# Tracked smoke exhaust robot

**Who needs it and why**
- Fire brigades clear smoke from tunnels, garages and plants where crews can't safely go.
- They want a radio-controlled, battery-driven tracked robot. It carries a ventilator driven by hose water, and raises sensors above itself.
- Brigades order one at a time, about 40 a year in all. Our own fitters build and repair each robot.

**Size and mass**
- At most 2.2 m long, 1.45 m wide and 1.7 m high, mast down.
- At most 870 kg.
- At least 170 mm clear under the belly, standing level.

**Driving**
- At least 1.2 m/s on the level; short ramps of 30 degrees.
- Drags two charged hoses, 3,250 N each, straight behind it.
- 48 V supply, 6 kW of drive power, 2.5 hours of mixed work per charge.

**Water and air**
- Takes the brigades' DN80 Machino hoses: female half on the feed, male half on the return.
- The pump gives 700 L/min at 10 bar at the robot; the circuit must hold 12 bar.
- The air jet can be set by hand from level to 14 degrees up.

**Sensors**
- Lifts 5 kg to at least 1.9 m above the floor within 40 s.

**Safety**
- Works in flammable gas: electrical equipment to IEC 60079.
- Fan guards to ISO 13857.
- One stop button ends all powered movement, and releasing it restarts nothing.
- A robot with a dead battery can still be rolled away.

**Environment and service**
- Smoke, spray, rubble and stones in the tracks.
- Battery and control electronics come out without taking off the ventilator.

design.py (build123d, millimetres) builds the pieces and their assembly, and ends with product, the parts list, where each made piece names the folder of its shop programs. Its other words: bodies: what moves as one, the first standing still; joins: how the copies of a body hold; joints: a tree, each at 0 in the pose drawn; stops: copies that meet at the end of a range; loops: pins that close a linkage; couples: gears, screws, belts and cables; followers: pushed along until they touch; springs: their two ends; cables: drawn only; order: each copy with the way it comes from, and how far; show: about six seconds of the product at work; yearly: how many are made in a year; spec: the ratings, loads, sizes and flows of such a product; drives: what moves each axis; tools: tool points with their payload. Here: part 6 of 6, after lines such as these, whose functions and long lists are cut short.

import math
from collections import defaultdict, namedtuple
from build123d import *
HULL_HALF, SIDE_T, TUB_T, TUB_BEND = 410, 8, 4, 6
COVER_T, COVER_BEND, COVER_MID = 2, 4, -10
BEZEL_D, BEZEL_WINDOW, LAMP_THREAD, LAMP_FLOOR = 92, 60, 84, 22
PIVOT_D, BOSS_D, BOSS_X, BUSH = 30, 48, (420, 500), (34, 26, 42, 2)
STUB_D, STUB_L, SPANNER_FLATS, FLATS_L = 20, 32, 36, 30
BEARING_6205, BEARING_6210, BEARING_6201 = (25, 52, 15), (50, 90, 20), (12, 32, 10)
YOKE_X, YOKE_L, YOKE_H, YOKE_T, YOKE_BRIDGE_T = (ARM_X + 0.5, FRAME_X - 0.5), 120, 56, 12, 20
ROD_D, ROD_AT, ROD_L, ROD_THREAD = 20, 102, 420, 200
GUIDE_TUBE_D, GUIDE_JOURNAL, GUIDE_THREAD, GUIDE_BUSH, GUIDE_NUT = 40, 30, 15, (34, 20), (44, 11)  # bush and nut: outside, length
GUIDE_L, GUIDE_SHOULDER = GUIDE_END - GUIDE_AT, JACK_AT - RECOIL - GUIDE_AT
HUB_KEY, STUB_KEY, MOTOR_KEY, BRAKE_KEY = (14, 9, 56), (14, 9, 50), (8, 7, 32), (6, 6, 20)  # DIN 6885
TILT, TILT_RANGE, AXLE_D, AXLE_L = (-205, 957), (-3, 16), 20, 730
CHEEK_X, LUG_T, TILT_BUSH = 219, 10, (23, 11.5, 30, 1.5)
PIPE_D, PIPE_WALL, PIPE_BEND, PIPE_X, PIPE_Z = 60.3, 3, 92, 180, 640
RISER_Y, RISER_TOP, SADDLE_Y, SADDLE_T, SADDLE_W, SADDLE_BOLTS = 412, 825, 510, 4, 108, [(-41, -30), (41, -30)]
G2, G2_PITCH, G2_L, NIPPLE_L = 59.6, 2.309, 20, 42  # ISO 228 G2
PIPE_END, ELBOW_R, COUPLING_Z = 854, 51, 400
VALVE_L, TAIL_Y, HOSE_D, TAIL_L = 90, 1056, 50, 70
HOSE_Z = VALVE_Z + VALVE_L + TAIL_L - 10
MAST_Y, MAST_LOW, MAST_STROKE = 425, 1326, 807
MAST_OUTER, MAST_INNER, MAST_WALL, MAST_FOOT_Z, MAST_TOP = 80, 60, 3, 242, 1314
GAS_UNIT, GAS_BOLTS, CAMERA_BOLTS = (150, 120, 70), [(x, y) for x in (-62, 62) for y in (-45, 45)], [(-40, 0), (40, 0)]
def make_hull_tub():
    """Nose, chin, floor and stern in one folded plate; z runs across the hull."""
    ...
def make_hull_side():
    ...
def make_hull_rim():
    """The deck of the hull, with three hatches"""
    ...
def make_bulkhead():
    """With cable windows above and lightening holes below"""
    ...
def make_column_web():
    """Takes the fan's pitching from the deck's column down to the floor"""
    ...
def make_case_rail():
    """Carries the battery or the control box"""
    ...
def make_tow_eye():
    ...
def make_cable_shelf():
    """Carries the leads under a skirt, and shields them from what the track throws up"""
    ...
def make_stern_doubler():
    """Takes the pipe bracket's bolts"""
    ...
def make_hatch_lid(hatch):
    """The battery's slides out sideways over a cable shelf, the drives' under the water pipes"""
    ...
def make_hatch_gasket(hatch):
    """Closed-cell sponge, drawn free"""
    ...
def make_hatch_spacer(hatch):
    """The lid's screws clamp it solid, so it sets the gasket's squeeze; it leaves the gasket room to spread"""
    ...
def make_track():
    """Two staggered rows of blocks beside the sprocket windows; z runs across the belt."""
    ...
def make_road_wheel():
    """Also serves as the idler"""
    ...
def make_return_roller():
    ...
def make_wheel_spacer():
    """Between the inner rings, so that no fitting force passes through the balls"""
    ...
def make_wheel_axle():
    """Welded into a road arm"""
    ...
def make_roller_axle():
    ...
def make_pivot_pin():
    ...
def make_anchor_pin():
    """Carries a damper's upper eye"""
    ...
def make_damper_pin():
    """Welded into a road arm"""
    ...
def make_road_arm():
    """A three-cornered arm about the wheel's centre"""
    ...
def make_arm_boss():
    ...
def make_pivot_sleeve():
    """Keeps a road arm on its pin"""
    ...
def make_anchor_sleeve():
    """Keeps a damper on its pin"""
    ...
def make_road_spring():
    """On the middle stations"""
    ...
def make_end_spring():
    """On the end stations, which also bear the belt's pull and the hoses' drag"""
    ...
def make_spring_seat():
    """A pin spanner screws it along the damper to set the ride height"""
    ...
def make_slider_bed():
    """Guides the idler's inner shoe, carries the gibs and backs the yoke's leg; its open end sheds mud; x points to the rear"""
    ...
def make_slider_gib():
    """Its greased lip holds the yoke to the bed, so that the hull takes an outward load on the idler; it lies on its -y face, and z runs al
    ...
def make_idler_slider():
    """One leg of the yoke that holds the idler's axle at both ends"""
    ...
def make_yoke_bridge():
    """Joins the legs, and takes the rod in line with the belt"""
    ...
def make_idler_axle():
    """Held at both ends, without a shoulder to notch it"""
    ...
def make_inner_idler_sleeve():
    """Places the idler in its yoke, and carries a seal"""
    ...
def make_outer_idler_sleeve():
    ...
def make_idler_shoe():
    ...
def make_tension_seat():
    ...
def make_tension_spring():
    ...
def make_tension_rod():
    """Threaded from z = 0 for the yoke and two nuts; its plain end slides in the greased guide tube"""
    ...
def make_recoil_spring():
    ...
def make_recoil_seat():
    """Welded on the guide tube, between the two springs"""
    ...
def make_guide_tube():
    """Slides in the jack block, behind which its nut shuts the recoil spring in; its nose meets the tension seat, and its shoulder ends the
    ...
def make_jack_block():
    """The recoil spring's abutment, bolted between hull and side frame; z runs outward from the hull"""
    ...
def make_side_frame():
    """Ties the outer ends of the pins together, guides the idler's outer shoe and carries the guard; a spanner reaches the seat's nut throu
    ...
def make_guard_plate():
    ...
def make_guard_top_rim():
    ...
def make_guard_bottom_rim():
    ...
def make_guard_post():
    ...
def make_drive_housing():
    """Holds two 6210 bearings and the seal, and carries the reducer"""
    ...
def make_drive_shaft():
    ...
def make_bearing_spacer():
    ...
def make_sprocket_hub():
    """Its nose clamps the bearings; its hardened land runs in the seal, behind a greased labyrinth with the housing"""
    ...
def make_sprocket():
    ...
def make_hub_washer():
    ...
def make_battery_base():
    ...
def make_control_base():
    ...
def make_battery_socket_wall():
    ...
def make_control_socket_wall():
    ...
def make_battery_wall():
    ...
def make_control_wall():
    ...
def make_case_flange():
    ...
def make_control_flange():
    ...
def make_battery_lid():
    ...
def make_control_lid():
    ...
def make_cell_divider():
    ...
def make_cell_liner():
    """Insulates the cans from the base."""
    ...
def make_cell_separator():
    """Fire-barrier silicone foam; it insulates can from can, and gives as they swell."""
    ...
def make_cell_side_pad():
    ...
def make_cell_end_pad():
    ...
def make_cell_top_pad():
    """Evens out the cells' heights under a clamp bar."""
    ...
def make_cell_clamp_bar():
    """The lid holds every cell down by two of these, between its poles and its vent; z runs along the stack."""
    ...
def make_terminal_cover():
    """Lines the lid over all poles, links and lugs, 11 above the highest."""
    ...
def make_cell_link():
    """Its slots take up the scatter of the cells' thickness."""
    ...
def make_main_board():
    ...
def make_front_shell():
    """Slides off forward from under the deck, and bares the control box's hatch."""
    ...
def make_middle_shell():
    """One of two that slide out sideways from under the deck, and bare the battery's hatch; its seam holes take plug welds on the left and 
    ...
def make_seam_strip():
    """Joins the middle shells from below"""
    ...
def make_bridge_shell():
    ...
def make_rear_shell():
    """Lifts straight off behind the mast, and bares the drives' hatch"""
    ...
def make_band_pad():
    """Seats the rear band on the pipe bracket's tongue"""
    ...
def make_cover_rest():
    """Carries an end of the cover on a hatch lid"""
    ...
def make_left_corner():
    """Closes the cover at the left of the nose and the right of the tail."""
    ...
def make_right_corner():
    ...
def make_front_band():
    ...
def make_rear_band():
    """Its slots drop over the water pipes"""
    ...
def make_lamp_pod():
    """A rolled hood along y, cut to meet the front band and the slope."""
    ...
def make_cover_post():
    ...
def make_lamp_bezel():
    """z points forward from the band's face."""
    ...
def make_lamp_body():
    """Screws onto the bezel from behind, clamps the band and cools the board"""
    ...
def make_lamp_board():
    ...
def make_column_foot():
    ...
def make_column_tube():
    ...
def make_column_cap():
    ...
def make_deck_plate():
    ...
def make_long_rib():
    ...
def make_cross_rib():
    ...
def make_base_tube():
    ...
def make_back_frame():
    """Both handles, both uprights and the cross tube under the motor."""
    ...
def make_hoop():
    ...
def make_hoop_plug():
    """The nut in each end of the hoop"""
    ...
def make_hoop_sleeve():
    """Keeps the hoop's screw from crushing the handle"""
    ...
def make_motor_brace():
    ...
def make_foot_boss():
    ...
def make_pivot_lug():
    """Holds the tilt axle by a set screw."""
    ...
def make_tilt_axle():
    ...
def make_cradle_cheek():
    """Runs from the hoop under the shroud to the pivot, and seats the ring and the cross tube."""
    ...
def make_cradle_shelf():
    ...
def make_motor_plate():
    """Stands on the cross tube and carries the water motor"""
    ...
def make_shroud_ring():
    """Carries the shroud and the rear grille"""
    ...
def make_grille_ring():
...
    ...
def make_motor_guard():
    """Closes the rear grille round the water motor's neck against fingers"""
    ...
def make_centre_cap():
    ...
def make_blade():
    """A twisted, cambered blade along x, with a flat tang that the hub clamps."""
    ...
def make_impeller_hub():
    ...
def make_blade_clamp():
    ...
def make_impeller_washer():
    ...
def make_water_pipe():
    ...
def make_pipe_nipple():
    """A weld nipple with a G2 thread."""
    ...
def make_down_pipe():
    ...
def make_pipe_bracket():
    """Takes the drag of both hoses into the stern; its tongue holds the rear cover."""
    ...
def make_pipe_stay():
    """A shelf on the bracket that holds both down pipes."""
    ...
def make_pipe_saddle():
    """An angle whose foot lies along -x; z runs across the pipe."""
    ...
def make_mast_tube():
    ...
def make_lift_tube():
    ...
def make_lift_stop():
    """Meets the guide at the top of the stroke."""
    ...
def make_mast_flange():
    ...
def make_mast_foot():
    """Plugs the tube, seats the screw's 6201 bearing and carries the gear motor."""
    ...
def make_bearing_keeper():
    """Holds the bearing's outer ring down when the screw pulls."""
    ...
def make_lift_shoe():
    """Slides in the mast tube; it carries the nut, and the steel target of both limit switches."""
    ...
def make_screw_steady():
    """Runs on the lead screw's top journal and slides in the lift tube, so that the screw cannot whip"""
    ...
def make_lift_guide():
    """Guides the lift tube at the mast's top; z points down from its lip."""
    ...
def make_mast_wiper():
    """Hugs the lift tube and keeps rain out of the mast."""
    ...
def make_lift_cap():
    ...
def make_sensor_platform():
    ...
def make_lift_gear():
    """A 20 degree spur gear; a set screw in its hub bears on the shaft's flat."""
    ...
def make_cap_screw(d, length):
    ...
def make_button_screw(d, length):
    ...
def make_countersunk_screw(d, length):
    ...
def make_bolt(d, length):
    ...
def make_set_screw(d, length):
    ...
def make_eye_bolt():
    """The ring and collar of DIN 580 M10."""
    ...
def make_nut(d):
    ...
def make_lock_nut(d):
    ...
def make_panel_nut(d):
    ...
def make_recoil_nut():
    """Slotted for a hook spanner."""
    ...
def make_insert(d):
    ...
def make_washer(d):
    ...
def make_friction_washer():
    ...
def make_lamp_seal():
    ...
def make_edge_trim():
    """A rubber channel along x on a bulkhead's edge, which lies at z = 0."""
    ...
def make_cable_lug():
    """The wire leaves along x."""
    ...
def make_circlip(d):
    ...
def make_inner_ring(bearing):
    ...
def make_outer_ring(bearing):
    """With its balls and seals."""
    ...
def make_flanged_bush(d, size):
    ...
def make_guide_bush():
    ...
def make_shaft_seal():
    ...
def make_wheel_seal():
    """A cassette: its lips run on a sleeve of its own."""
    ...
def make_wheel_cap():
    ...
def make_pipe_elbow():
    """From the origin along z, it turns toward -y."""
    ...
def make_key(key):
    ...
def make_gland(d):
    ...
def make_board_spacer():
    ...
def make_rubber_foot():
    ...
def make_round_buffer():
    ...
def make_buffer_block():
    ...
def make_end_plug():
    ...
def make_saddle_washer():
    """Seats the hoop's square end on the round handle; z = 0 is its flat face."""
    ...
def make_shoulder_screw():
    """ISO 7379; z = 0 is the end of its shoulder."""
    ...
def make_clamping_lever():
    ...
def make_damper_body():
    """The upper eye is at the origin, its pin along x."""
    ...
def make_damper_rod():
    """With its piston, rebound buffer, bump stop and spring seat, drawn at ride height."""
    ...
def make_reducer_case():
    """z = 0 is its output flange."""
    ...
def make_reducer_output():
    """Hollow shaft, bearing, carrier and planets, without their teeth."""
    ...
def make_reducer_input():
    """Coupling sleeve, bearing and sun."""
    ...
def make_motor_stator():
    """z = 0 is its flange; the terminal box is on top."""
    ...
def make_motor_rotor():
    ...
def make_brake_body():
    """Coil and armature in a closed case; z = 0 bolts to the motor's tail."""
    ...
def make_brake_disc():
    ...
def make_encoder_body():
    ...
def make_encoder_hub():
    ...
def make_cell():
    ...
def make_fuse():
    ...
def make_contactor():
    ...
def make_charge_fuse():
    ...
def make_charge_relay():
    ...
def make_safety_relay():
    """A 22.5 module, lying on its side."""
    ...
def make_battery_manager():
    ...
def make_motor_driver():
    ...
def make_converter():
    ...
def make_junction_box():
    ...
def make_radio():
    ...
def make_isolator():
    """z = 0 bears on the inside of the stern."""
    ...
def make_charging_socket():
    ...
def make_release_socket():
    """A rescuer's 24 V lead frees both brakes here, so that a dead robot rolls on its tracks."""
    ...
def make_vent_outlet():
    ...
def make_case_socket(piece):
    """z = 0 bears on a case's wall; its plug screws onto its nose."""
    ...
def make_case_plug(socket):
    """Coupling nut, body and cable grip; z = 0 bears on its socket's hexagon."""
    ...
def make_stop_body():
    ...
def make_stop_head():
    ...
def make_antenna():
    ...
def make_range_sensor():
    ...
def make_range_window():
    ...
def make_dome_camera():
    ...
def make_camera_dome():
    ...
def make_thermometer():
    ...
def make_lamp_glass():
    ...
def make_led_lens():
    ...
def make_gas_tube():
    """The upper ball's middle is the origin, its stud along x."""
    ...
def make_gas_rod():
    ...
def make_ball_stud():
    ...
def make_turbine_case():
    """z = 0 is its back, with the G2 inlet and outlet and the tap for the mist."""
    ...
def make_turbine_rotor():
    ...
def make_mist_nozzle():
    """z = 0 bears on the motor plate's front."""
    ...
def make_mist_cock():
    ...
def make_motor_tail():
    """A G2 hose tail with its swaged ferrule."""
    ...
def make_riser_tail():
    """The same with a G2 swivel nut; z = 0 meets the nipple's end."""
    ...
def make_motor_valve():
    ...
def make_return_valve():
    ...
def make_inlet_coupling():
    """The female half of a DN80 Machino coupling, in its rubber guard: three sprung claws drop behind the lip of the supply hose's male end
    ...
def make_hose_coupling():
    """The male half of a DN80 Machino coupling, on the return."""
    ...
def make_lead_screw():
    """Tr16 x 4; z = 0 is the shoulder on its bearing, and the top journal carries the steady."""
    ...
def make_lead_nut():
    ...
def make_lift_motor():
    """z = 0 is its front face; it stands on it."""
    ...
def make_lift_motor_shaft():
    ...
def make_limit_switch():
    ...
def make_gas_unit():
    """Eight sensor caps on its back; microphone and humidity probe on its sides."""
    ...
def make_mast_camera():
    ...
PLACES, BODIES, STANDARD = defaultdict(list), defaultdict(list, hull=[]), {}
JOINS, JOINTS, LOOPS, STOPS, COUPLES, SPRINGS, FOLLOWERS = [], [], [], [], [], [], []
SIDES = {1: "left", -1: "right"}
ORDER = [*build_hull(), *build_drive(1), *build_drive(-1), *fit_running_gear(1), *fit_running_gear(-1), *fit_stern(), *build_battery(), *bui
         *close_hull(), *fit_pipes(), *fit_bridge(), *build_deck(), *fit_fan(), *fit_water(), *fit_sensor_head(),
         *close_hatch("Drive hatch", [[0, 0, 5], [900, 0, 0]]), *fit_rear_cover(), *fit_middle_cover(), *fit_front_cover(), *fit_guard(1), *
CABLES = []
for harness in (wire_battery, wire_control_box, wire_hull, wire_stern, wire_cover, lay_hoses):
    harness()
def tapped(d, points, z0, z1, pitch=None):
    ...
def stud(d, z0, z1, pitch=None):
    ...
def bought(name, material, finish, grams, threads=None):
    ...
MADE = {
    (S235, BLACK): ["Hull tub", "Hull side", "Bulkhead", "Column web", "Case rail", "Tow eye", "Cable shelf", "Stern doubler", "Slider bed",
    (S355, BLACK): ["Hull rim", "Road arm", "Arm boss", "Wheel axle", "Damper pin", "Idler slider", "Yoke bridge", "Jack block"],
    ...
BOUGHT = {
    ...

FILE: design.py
    "Limit switch": bought("inductive proximity switch M8 x 1, 2 mm range, 24 V, NPN open collector", "stainless steel", "stainless steel", 15, stud(8, 0, 0.3 - MAST_WALL, 1)),
    "Gas unit": bought("eight-gas detector with temperature, humidity and microphone, 24 V 6 W", "aluminium", "#7a2530 paint", 1900,
                       tapped(6, GAS_BOLTS, 0, 14) + tapped(6, CAMERA_BOLTS, GAS_UNIT[2], GAS_UNIT[2] - 14)),
    "Mast camera": bought("flameproof infrared camera, 1080p, IP68, 24 V 5 W", "stainless steel", "stainless steel", 1100),
}
PLANNED_THREADS = {
    "Lamp bezel": stud(LAMP_THREAD, -3, -15, 1.5),
    "Lamp body": tapped(LAMP_THREAD, [(0, 0)], -COVER_T, -16, 1.5),
    "Tension rod": stud(ROD_D, 0, ROD_THREAD),
    "Yoke bridge": tapped(ROD_D, [(0, 0)], 0, YOKE_BRIDGE_T),
    "Guide tube": stud(GUIDE_JOURNAL, GUIDE_L - GUIDE_THREAD, GUIDE_L, 1.5),
    "Pipe nipple": stud(G2, NIPPLE_L - G2_L + 4, NIPPLE_L, G2_PITCH),
    **{name: stud(STUB_D, -SIDE_T + 2, -STUB_L) for name in ("Pivot pin", "Anchor pin", "Roller axle")},
}
PIECES = {name: {"folder": name.lower().replace(" ", "_"), "material": material, "finish": finish, **({"threads": PLANNED_THREADS[name]} if name in PLANNED_THREADS else {})}
          for (material, finish), names in MADE.items() for name in names}


def placed(piece, shape):
    return [place * shape for place in PLACES[piece]]


if __name__ == "__main__":
    assembly = Compound(children=[
        *placed("Hull tub", make_hull_tub()),  # Hull tub
        *placed("Hull side", make_hull_side()),  # Hull side
        *placed("Bulkhead", make_bulkhead()),  # Bulkhead
        *placed("Stern doubler", make_stern_doubler()),  # Stern doubler
        *placed("Column web", make_column_web()),  # Column web
        *placed("Case rail", make_case_rail()),  # Case rail
        *placed("Slider bed", make_slider_bed()),  # Slider bed
        *placed("Slider gib", make_slider_gib()),  # Slider gib
        *placed("Jack block", make_jack_block()),  # Jack block
        *placed("Tow eye", make_tow_eye()),  # Tow eye
        *placed("Cable shelf", make_cable_shelf()),  # Cable shelf
        *placed("Hull rim", make_hull_rim()),  # Hull rim
        *placed("Drive housing", make_drive_housing()),  # Drive housing
        *placed("Drive shaft", make_drive_shaft()),  # Drive shaft
        *placed("Bearing spacer", make_bearing_spacer()),  # Bearing spacer
        *placed("Sprocket hub", make_sprocket_hub()),  # Sprocket hub
        *placed("Sprocket", make_sprocket()),  # Sprocket
        *placed("Hub washer", make_hub_washer()),  # Hub washer
        *placed("Pivot pin", make_pivot_pin()),  # Pivot pin
        *placed("Anchor pin", make_anchor_pin()),  # Anchor pin
        *placed("Roller axle", make_roller_axle()),  # Roller axle
        *placed("Return roller", make_return_roller()),  # Return roller
        *placed("Idler slider", make_idler_slider()),  # Idler slider
        *placed("Yoke bridge", make_yoke_bridge()),  # Yoke bridge
        *placed("Idler axle", make_idler_axle()),  # Idler axle
        *placed("Inner idler sleeve", make_inner_idler_sleeve()),  # Inner idler sleeve
        *placed("Outer idler sleeve", make_outer_idler_sleeve()),  # Outer idler sleeve
        *placed("Idler shoe", make_idler_shoe()),  # Idler shoe
        *placed("Tension seat", make_tension_seat()),  # Tension seat
        *placed("Tension spring", make_tension_spring()),  # Tension spring
        *placed("Guide tube", make_guide_tube()),  # Guide tube
        *placed("Recoil seat", make_recoil_seat()),  # Recoil seat
        *placed("Recoil spring", make_recoil_spring()),  # Recoil spring
        *placed("Recoil nut", make_recoil_nut()),  # Recoil nut
        *placed("Wheel axle", make_wheel_axle()),  # Wheel axle
        *placed("Road wheel", make_road_wheel()),  # Road wheel
        *placed("Wheel spacer", make_wheel_spacer()),  # Wheel spacer
        *placed("Road arm", make_road_arm()),  # Road arm
        *placed("Arm boss", make_arm_boss()),  # Arm boss
        *placed("Damper pin", make_damper_pin()),  # Damper pin
        *placed("Road spring", make_road_spring()),  # Road spring
        *placed("End spring", make_end_spring()),  # End spring
        *placed("Spring seat", make_spring_seat()),  # Spring seat
        *placed("Pivot sleeve", make_pivot_sleeve()),  # Pivot sleeve
        *placed("Anchor sleeve", make_anchor_sleeve()),  # Anchor sleeve
        *placed("Side frame", make_side_frame()),  # Side frame
        *placed("Battery base", make_battery_base()),  # Battery base
        *placed("Battery wall", make_battery_wall()),  # Battery wall
        *placed("Battery socket wall", make_battery_socket_wall()),  # Battery socket wall
        *placed("Case flange", make_case_flange()),  # Case flange
        *placed("Cell divider", make_cell_divider()),  # Cell divider
        *placed("Cell side pad", make_cell_side_pad()),  # Cell side pad
        *placed("Cell end pad", make_cell_end_pad()),  # Cell end pad
        *placed("Cell top pad", make_cell_top_pad()),  # Cell top pad
        *placed("Cell liner", make_cell_liner()),  # Cell liner
        *placed("Cell separator", make_cell_separator()),  # Cell separator
        *placed("Cell clamp bar", make_cell_clamp_bar()),  # Cell clamp bar
        *placed("Terminal cover", make_terminal_cover()),  # Terminal cover
        *placed("Cell link", make_cell_link()),  # Cell link
        *placed("Battery lid", make_battery_lid()),  # Battery lid
        *placed("Control base", make_control_base()),  # Control base
        *placed("Control wall", make_control_wall()),  # Control wall
        *placed("Control socket wall", make_control_socket_wall()),  # Control socket wall
        *placed("Control flange", make_control_flange()),  # Control flange
        *placed("Main board", make_main_board()),  # Main board
        *placed("Control lid", make_control_lid()),  # Control lid
        *placed("Mast tube", make_mast_tube()),  # Mast tube
        *placed("Mast flange", make_mast_flange()),  # Mast flange
        *placed("Mast foot", make_mast_foot()),  # Mast foot
        *placed("Lift gear", make_lift_gear()),  # Lift gear
        *placed("Lift shoe", make_lift_shoe()),  # Lift shoe
        *placed("Screw steady", make_screw_steady()),  # Screw steady
        *placed("Lift tube", make_lift_tube()),  # Lift tube
        *placed("Lift cap", make_lift_cap()),  # Lift cap
        *placed("Lift stop", make_lift_stop()),  # Lift stop
        *placed("Lift guide", make_lift_guide()),  # Lift guide
        *placed("Mast wiper", make_mast_wiper()),  # Mast wiper
        *placed("Bearing keeper", make_bearing_keeper()),  # Bearing keeper
        *placed("Column foot", make_column_foot()),  # Column foot
        *placed("Column tube", make_column_tube()),  # Column tube
        *placed("Column cap", make_column_cap()),  # Column cap
        *placed("Hatch gasket", make_hatch_gasket("Hatch")),  # Hatch gasket
        *placed("Battery hatch gasket", make_hatch_gasket("Battery hatch")),  # Battery hatch gasket
        *placed("Drive hatch gasket", make_hatch_gasket("Drive hatch")),  # Drive hatch gasket
        *placed("Hatch spacer", make_hatch_spacer("Hatch")),  # Hatch spacer
        *placed("Battery hatch spacer", make_hatch_spacer("Battery hatch")),  # Battery hatch spacer
        *placed("Drive hatch spacer", make_hatch_spacer("Drive hatch")),  # Drive hatch spacer
        *placed("Hatch lid", make_hatch_lid("Hatch")),  # Hatch lid
        *placed("Battery hatch lid", make_hatch_lid("Battery hatch")),  # Battery hatch lid
        *placed("Drive hatch lid", make_hatch_lid("Drive hatch")),  # Drive hatch lid
        *placed("Cover post", make_cover_post()),  # Cover post
        *placed("Pipe bracket", make_pipe_bracket()),  # Pipe bracket
        *placed("Water pipe", make_water_pipe()),  # Water pipe
        *placed("Down pipe", make_down_pipe()),  # Down pipe
        *placed("Pipe stay", make_pipe_stay()),  # Pipe stay
        *placed("Pipe saddle", make_pipe_saddle()),  # Pipe saddle
        *placed("Pipe nipple", make_pipe_nipple()),  # Pipe nipple
        *placed("Rear shell", make_rear_shell()),  # Rear shell
        *placed("Middle shell", make_middle_shell()),  # Middle shell
        *placed("Seam strip", make_seam_strip()),  # Seam strip
        *placed("Bridge shell", make_bridge_shell()),  # Bridge shell
        *placed("Band pad", make_band_pad()),  # Band pad
        *placed("Rear band", make_rear_band()),  # Rear band
        *placed("Left corner", make_left_corner()),  # Left corner
        *placed("Right corner", make_right_corner()),  # Right corner
        *placed("Cover rest", make_cover_rest()),  # Cover rest
        *placed("Deck plate", make_deck_plate()),  # Deck plate
        *placed("Long rib", make_long_rib()),  # Long rib
        *placed("Cross rib", make_cross_rib()),  # Cross rib
        *placed("Base tube", make_base_tube()),  # Base tube
        *placed("Foot boss", make_foot_boss()),  # Foot boss
        *placed("Pivot lug", make_pivot_lug()),  # Pivot lug
        *placed("Gas lug", make_gas_lug()),  # Gas lug

        *placed("Stay lug", make_stay_lug()),  # Stay lug
        *placed("Back frame", make_back_frame()),  # Back frame
        *placed("Hoop", make_hoop()),  # Hoop
        *placed("Motor plate", make_motor_plate()),  # Motor plate
        *placed("Shroud ring", make_shroud_ring()),  # Shroud ring
        *placed("Motor brace", make_motor_brace()),  # Motor brace
        *placed("Cradle cheek", make_cradle_cheek()),  # Cradle cheek
        *placed("Ring strut", make_ring_strut()),  # Ring strut
        *placed("Cradle shelf", make_cradle_shelf()),  # Cradle shelf
        *placed("Clamp lug", make_clamp_lug()),  # Clamp lug
        *placed("Buffer tab", make_buffer_tab()),  # Buffer tab
        *placed("Hoop sleeve", make_hoop_sleeve()),  # Hoop sleeve
        *placed("Grille rib", make_grille_rib()),  # Grille rib
        *placed("Rear rib", make_rear_rib()),  # Rear rib
        *placed("Grille ring", make_grille_ring()),  # Grille ring
        *placed("Grille stay", make_grille_stay()),  # Grille stay
        *placed("Grille wire", make_grille_wire()),  # Grille wire
        *placed("Shroud", make_shroud()),  # Shroud
        *placed("Motor guard", make_motor_guard()),  # Motor guard
        *placed("Impeller hub", make_impeller_hub()),  # Impeller hub
        *placed("Blade", make_blade()),  # Blade
        *placed("Blade clamp", make_blade_clamp()),  # Blade clamp
        *placed("Impeller washer", make_impeller_washer()),  # Impeller washer
        *placed("Grille rim", make_grille_rim()),  # Grille rim
        *placed("Grille disc", make_grille_disc()),  # Grille disc
        *placed("Casing ring", make_casing_ring()),  # Casing ring
        *placed("Centre cap", make_centre_cap()),  # Centre cap
        *placed("Hoop plug", make_hoop_plug()),  # Hoop plug
        *placed("Hoop tab", make_hoop_tab()),  # Hoop tab
        *placed("Tilt axle", make_tilt_axle()),  # Tilt axle
        *placed("Tilt stay", make_tilt_stay()),  # Tilt stay
        *placed("Sensor platform", make_sensor_platform()),  # Sensor platform
        *placed("Front shell", make_front_shell()),  # Front shell
        *placed("Front band", make_front_band()),  # Front band
        *placed("Lamp pod", make_lamp_pod()),  # Lamp pod
        *placed("Lamp bezel", make_lamp_bezel()),  # Lamp bezel
        *placed("Lamp body", make_lamp_body()),  # Lamp body
        *placed("Lamp board", make_lamp_board()),  # Lamp board
        *placed("Guard plate", make_guard_plate()),  # Guard plate
        *placed("Guard top rim", make_guard_top_rim()),  # Guard top rim
        *placed("Guard bottom rim", make_guard_bottom_rim()),  # Guard bottom rim
        *placed("Guard post", make_guard_post()),  # Guard post
        *placed("Edge trim", make_edge_trim()),  # Edge trim
        *placed("Bearing 6210 inner ring", make_inner_ring(BEARING_6210)),  # Bearing 6210 inner ring
        *placed("Bearing 6210 outer ring", make_outer_ring(BEARING_6210)),  # Bearing 6210 outer ring
        *placed("Shaft seal", make_shaft_seal()),  # Shaft seal
        *placed("Hub key", make_key(HUB_KEY)),  # Hub key
        *placed("Reducer key", make_key(STUB_KEY)),  # Reducer key
        *placed("Motor key", make_key(MOTOR_KEY)),  # Motor key
        *placed("Brake key", make_key(BRAKE_KEY)),  # Brake key
        *placed("Reducer case", make_reducer_case()),  # Reducer case
        *placed("Reducer output", make_reducer_output()),  # Reducer output
        *placed("Reducer input", make_reducer_input()),  # Reducer input
        *placed("Motor stator", make_motor_stator()),  # Motor stator
        *placed("Motor rotor", make_motor_rotor()),  # Motor rotor
        *placed("Brake body", make_brake_body()),  # Brake body
        *placed("Brake disc", make_brake_disc()),  # Brake disc
        *placed("Encoder body", make_encoder_body()),  # Encoder body
        *placed("Encoder hub", make_encoder_hub()),  # Encoder hub
        *placed("Bearing 6205 inner ring", make_inner_ring(BEARING_6205)),  # Bearing 6205 inner ring
        *placed("Bearing 6205 outer ring", make_outer_ring(BEARING_6205)),  # Bearing 6205 outer ring
        *placed("Circlip 25", make_circlip(25)),  # Circlip 25
        *placed("Arm bush", make_flanged_bush(PIVOT_D, BUSH)),  # Arm bush
        *placed("Guide bush", make_guide_bush()),  # Guide bush
        *placed("Wheel seal", make_wheel_seal()),  # Wheel seal
        *placed("Wheel cap", make_wheel_cap()),  # Wheel cap
        *placed("Damper body", make_damper_body()),  # Damper body
        *placed("Damper rod", make_damper_rod()),  # Damper rod
        *placed("Circlip 20", make_circlip(20)),  # Circlip 20
        *placed("Track", make_track()),  # Track
        *placed("Isolator", make_isolator()),  # Isolator
        *placed("Panel nut M30", make_panel_nut(30)),  # Panel nut M30
        *placed("Charging socket", make_charging_socket()),  # Charging socket
        *placed("Release socket", make_release_socket()),  # Release socket
        *placed("Vent outlet", make_vent_outlet()),  # Vent outlet
        *placed("Signal socket", make_case_socket("Signal socket")),  # Signal socket
        *placed("Signal plug", make_case_plug("Signal socket")),  # Signal plug
        *placed("Power socket", make_case_socket("Power socket")),  # Power socket
        *placed("Power plug", make_case_plug("Power socket")),  # Power plug
        *placed("Motor socket", make_case_socket("Motor socket")),  # Motor socket
        *placed("Motor plug", make_case_plug("Motor socket")),  # Motor plug
        *placed("Relief valve", make_case_socket("Relief valve")),  # Relief valve
        *placed("Vent hose tail", make_case_plug("Relief valve")),  # Vent hose tail
        *placed("Eye bolt", make_eye_bolt()),  # Eye bolt
        *placed("Cap screw M10x30 10.9", make_cap_screw(10, 30)),  # Cap screw M10x30 10.9
        *placed("Cap screw M10x25 10.9", make_cap_screw(10, 25)),  # Cap screw M10x25 10.9
        *placed("Cap screw M8x22", make_cap_screw(8, 22)),  # Cap screw M8x22
        *placed("Junction box", make_junction_box()),  # Junction box
        *placed("Cell", make_cell()),  # Cell
        *placed("Cable lug", make_cable_lug()),  # Cable lug
        *placed("Main fuse", make_fuse()),  # Main fuse
        *placed("Contactor", make_contactor()),  # Contactor
        *placed("Charge fuse", make_charge_fuse()),  # Charge fuse
        *placed("Charge relay", make_charge_relay()),  # Charge relay
        *placed("Battery manager", make_battery_manager()),  # Battery manager
        *placed("Gland M20", make_gland(20)),  # Gland M20
        *placed("Gland M12", make_gland(12)),  # Gland M12
        *placed("Motor driver", make_motor_driver()),  # Motor driver
        *placed("Converter", make_converter()),  # Converter
        *placed("Safety relay", make_safety_relay()),  # Safety relay
        *placed("Board spacer", make_board_spacer()),  # Board spacer
        *placed("Lead screw", make_lead_screw()),  # Lead screw
        *placed("Bearing 6201 inner ring", make_inner_ring(BEARING_6201)),  # Bearing 6201 inner ring
        *placed("Bearing 6201 outer ring", make_outer_ring(BEARING_6201)),  # Bearing 6201 outer ring
        *placed("Circlip 12", make_circlip(12)),  # Circlip 12
        *placed("Circlip 10", make_circlip(10)),  # Circlip 10
        *placed("Lift motor", make_lift_motor()),  # Lift motor
        *placed("Lift motor shaft", make_lift_motor_shaft()),  # Lift motor shaft
        *placed("Lead nut", make_lead_nut()),  # Lead nut
        *placed("Insert M5", make_insert(5)),  # Insert M5
        *placed("Limit switch", make_limit_switch()),  # Limit switch
        *placed("Radio", make_radio()),  # Radio
        *placed("Dome camera", make_dome_camera()),  # Dome camera
        *placed("Camera dome", make_camera_dome()),  # Camera dome
        *placed("Panel nut M12", make_panel_nut(12)),  # Panel nut M12
        *placed("Stop button", make_stop_body()),  # Stop button
        *placed("Stop button head", make_stop_head()),  # Stop button head
        *placed("Panel nut M22", make_panel_nut(22)),  # Panel nut M22
        *placed("Antenna", make_antenna()),  # Antenna
        *placed("Panel nut M16", make_panel_nut(16)),  # Panel nut M16
        *placed("Rubber foot", make_rubber_foot()),  # Rubber foot
        *placed("End plug", make_end_plug()),  # End plug
        *placed("Saddle washer", make_saddle_washer()),  # Saddle washer
        *placed("Tilt bush", make_flanged_bush(AXLE_D, TILT_BUSH)),  # Tilt bush
        *placed("Buffer block", make_buffer_block()),  # Buffer block
        *placed("Round buffer", make_round_buffer()),  # Round buffer
        *placed("Insert M4", make_insert(4)),  # Insert M4
        *placed("Water motor case", make_turbine_case()),  # Water motor case
        *placed("Water motor rotor", make_turbine_rotor()),  # Water motor rotor
        *placed("Motor hose tail", make_motor_tail()),  # Motor hose tail
        *placed("Mist cock", make_mist_cock()),  # Mist cock
        *placed("Mist nozzle", make_mist_nozzle()),  # Mist nozzle
        *placed("Clamping lever", make_clamping_lever()),  # Clamping lever
        *placed("Friction washer", make_friction_washer()),  # Friction washer
        *placed("Shoulder screw", make_shoulder_screw()),  # Shoulder screw
        *placed("Gas spring tube", make_gas_tube()),  # Gas spring tube
        *placed("Gas spring rod", make_gas_rod()),  # Gas spring rod
        *placed("Ball stud", make_ball_stud()),  # Ball stud
        *placed("Riser hose tail", make_riser_tail()),  # Riser hose tail
        *placed("Motor valve", make_motor_valve()),  # Motor valve
        *placed("Return valve", make_return_valve()),  # Return valve
        *placed("Inlet coupling", make_inlet_coupling()),  # Inlet coupling
        *placed("Hose coupling", make_hose_coupling()),  # Hose coupling
        *placed("Pipe elbow", make_pipe_elbow()),  # Pipe elbow
        *placed("Gas unit", make_gas_unit()),  # Gas unit
        *placed("Mast camera", make_mast_camera()),  # Mast camera
        *placed("Lamp glass", make_lamp_glass()),  # Lamp glass
        *placed("LED lens", make_led_lens()),  # LED lens
        *placed("Lamp seal", make_lamp_seal()),  # Lamp seal
        *placed("Range sensor", make_range_sensor()),  # Range sensor
        *placed("Range window", make_range_window()),  # Range window
        *placed("Thermometer", make_thermometer()),  # Thermometer
        *placed("Cap screw M6x65", make_cap_screw(6, 65)),  # Cap screw M6x65
        *placed("Cap screw M4x10", make_cap_screw(4, 10)),  # Cap screw M4x10
        *placed("Bolt M16x35", make_bolt(16, 35)),  # Bolt M16x35
        *placed("Cap screw M10x35", make_cap_screw(10, 35)),  # Cap screw M10x35
        *placed("Cap screw M10x40", make_cap_screw(10, 40)),  # Cap screw M10x40
        *placed("Cap screw M8x25", make_cap_screw(8, 25)),  # Cap screw M8x25
        *placed("Cap screw M12x35", make_cap_screw(12, 35)),  # Cap screw M12x35
        *placed("Lock nut M20", make_lock_nut(20)),  # Lock nut M20
        *placed("Nut M20", make_nut(20)),  # Nut M20
        *placed("Bolt M12x40", make_bolt(12, 40)),  # Bolt M12x40
        *placed("Tension rod", make_tension_rod()),  # Tension rod
        *placed("Bolt M12x30", make_bolt(12, 30)),  # Bolt M12x30
        *placed("Cap screw M10x25", make_cap_screw(10, 25)),  # Cap screw M10x25
        *placed("Cap screw M6x16", make_cap_screw(6, 16)),  # Cap screw M6x16
        *placed("Lock nut M6", make_lock_nut(6)),  # Lock nut M6
        *placed("Cap screw M6x10", make_cap_screw(6, 10)),  # Cap screw M6x10
        *placed("Cap screw M4x8", make_cap_screw(4, 8)),  # Cap screw M4x8
        *placed("Cap screw M3x6", make_cap_screw(3, 6)),  # Cap screw M3x6
        *placed("Button screw M5x16", make_button_screw(5, 16)),  # Button screw M5x16
        *placed("Countersunk screw M6x16", make_countersunk_screw(6, 16)),  # Countersunk screw M6x16
        *placed("Cap screw M5x10", make_cap_screw(5, 10)),  # Cap screw M5x10
        *placed("Cap screw M4x16", make_cap_screw(4, 16)),  # Cap screw M4x16
        *placed("Set screw M4x8", make_set_screw(4, 8)),  # Set screw M4x8
        *placed("Button screw M5x10", make_button_screw(5, 10)),  # Button screw M5x10
        *placed("Button screw M5x8", make_button_screw(5, 8)),  # Button screw M5x8
        *placed("Cap screw M8x18", make_cap_screw(8, 18)),  # Cap screw M8x18
        *placed("Button screw M8x16", make_button_screw(8, 16)),  # Button screw M8x16
        *placed("Cap screw M6x12", make_cap_screw(6, 12)),  # Cap screw M6x12
        *placed("Set screw M8x25", make_set_screw(8, 25)),  # Set screw M8x25
        *placed("Cap screw M8x12", make_cap_screw(8, 12)),  # Cap screw M8x12
        *placed("Cap screw M12x25", make_cap_screw(12, 25)),  # Cap screw M12x25
        *placed("Lock nut M10", make_lock_nut(10)),  # Lock nut M10
        *placed("Cap screw M6x18", make_cap_screw(6, 18)),  # Cap screw M6x18
        *placed("Cap screw M3x8", make_cap_screw(3, 8)),  # Cap screw M3x8
        *placed("Button screw M4x8", make_button_screw(4, 8)),  # Button screw M4x8
        *placed("Cap screw M8x45", make_cap_screw(8, 45)),  # Cap screw M8x45
        *placed("Set screw M6x12", make_set_screw(6, 12)),  # Set screw M6x12
        *placed("Washer M10", make_washer(10)),  # Washer M10
        *placed("Nut M6", make_nut(6)),  # Nut M6
        *placed("Button screw M6x45", make_button_screw(6, 45)),  # Button screw M6x45
        *placed("Button screw M6x10", make_button_screw(6, 10)),  # Button screw M6x10
        *placed("Button screw M6x20", make_button_screw(6, 20)),  # Button screw M6x20
    ])

TRACK_DRIVE = {"rated": 250, "peak": 600, "speed": 630, "brake": True}  # 9.55 N m x 28 x 0.94; 630 deg/s is 1.36 m/s
product = {
    "name": "Tracked firefighting smoke exhaust robot",
    "yearly": 40,
    "pieces": {**PIECES, **BOUGHT, **{name: {"bought": standard, **({"finish": "stainless steel"} if "A2" in standard else {})} for name, standard in STANDARD.items()}},
    "bodies": dict(BODIES),
    "joins": JOINS,
    "joints": JOINTS,
    "stops": STOPS,
    "loops": LOOPS,
    "couples": COUPLES,
    "springs": SPRINGS,
    "followers": FOLLOWERS,
    "drives": [
        {"joint": "left sprocket", "by": ["Motor stator-1", "Motor rotor-1"], **TRACK_DRIVE},
        {"joint": "right sprocket", "by": ["Motor stator-2", "Motor rotor-2"], **TRACK_DRIVE},
        {"joint": "impeller", "by": ["Water motor case-1", "Water motor rotor-1"], "rated": 21, "peak": 35, "speed": 18000},
        {"joint": "lift", "by": ["Lift motor-1", "Lift motor shaft-1"], "rated": 400, "peak": 500, "speed": 24, "brake": True},  # 0.7 and 0.85 N m on a 4 mm lead that gives back 0.38
    ],
    "tools": [{"on": "Sensor platform-1", "at": [0, MAST_Y, MAST_LOW], "payload_kg": 5}],
    "cables": CABLES,
    "order": ORDER,
    "show": [
        {"light": True, "seconds": 0.4},
        {"move": {"left sprocket": 240, "right sprocket": 240}, "seconds": 1.4},
        {"move": {"lift": MAST_STROKE, "fan tilt": TILT_RANGE[1]}, "seconds": 1.6},
        {"move": {"impeller": 2160}, "seconds": 1.8, "steady": True},
        {"move": {"lift": 0, "fan tilt": 0, "impeller": 2880}, "seconds": 1.2},
    ],
    "spec": {
        "size": [1298, 1964, 1543], "grams": 870000, "volts": 48, "watts": 6000, "run_hours": 2.5,  # the motors' rating; driving on the level draws about 2 kW of the 6.5 kWh
        "flows": [{"of": "water", "bar": 12, "bore": 40, **dict(zip(("in", "out")[::-s], ([s * PIPE_X, TAIL_Y - 5, COUPLING_Z], [s * PIPE_X, RISER_Y, HOSE_Z - 5])))} for s in SIDES],
        "loads": [*[{"on": name, "newtons": 3250, "way": [0, 1, 0]} for name in ("Tow eye-1", "Tow eye-2", "Inlet coupling-1", "Hose coupling-1")], {"in": "Water pipe-1", "bar": 12}],
    },
}
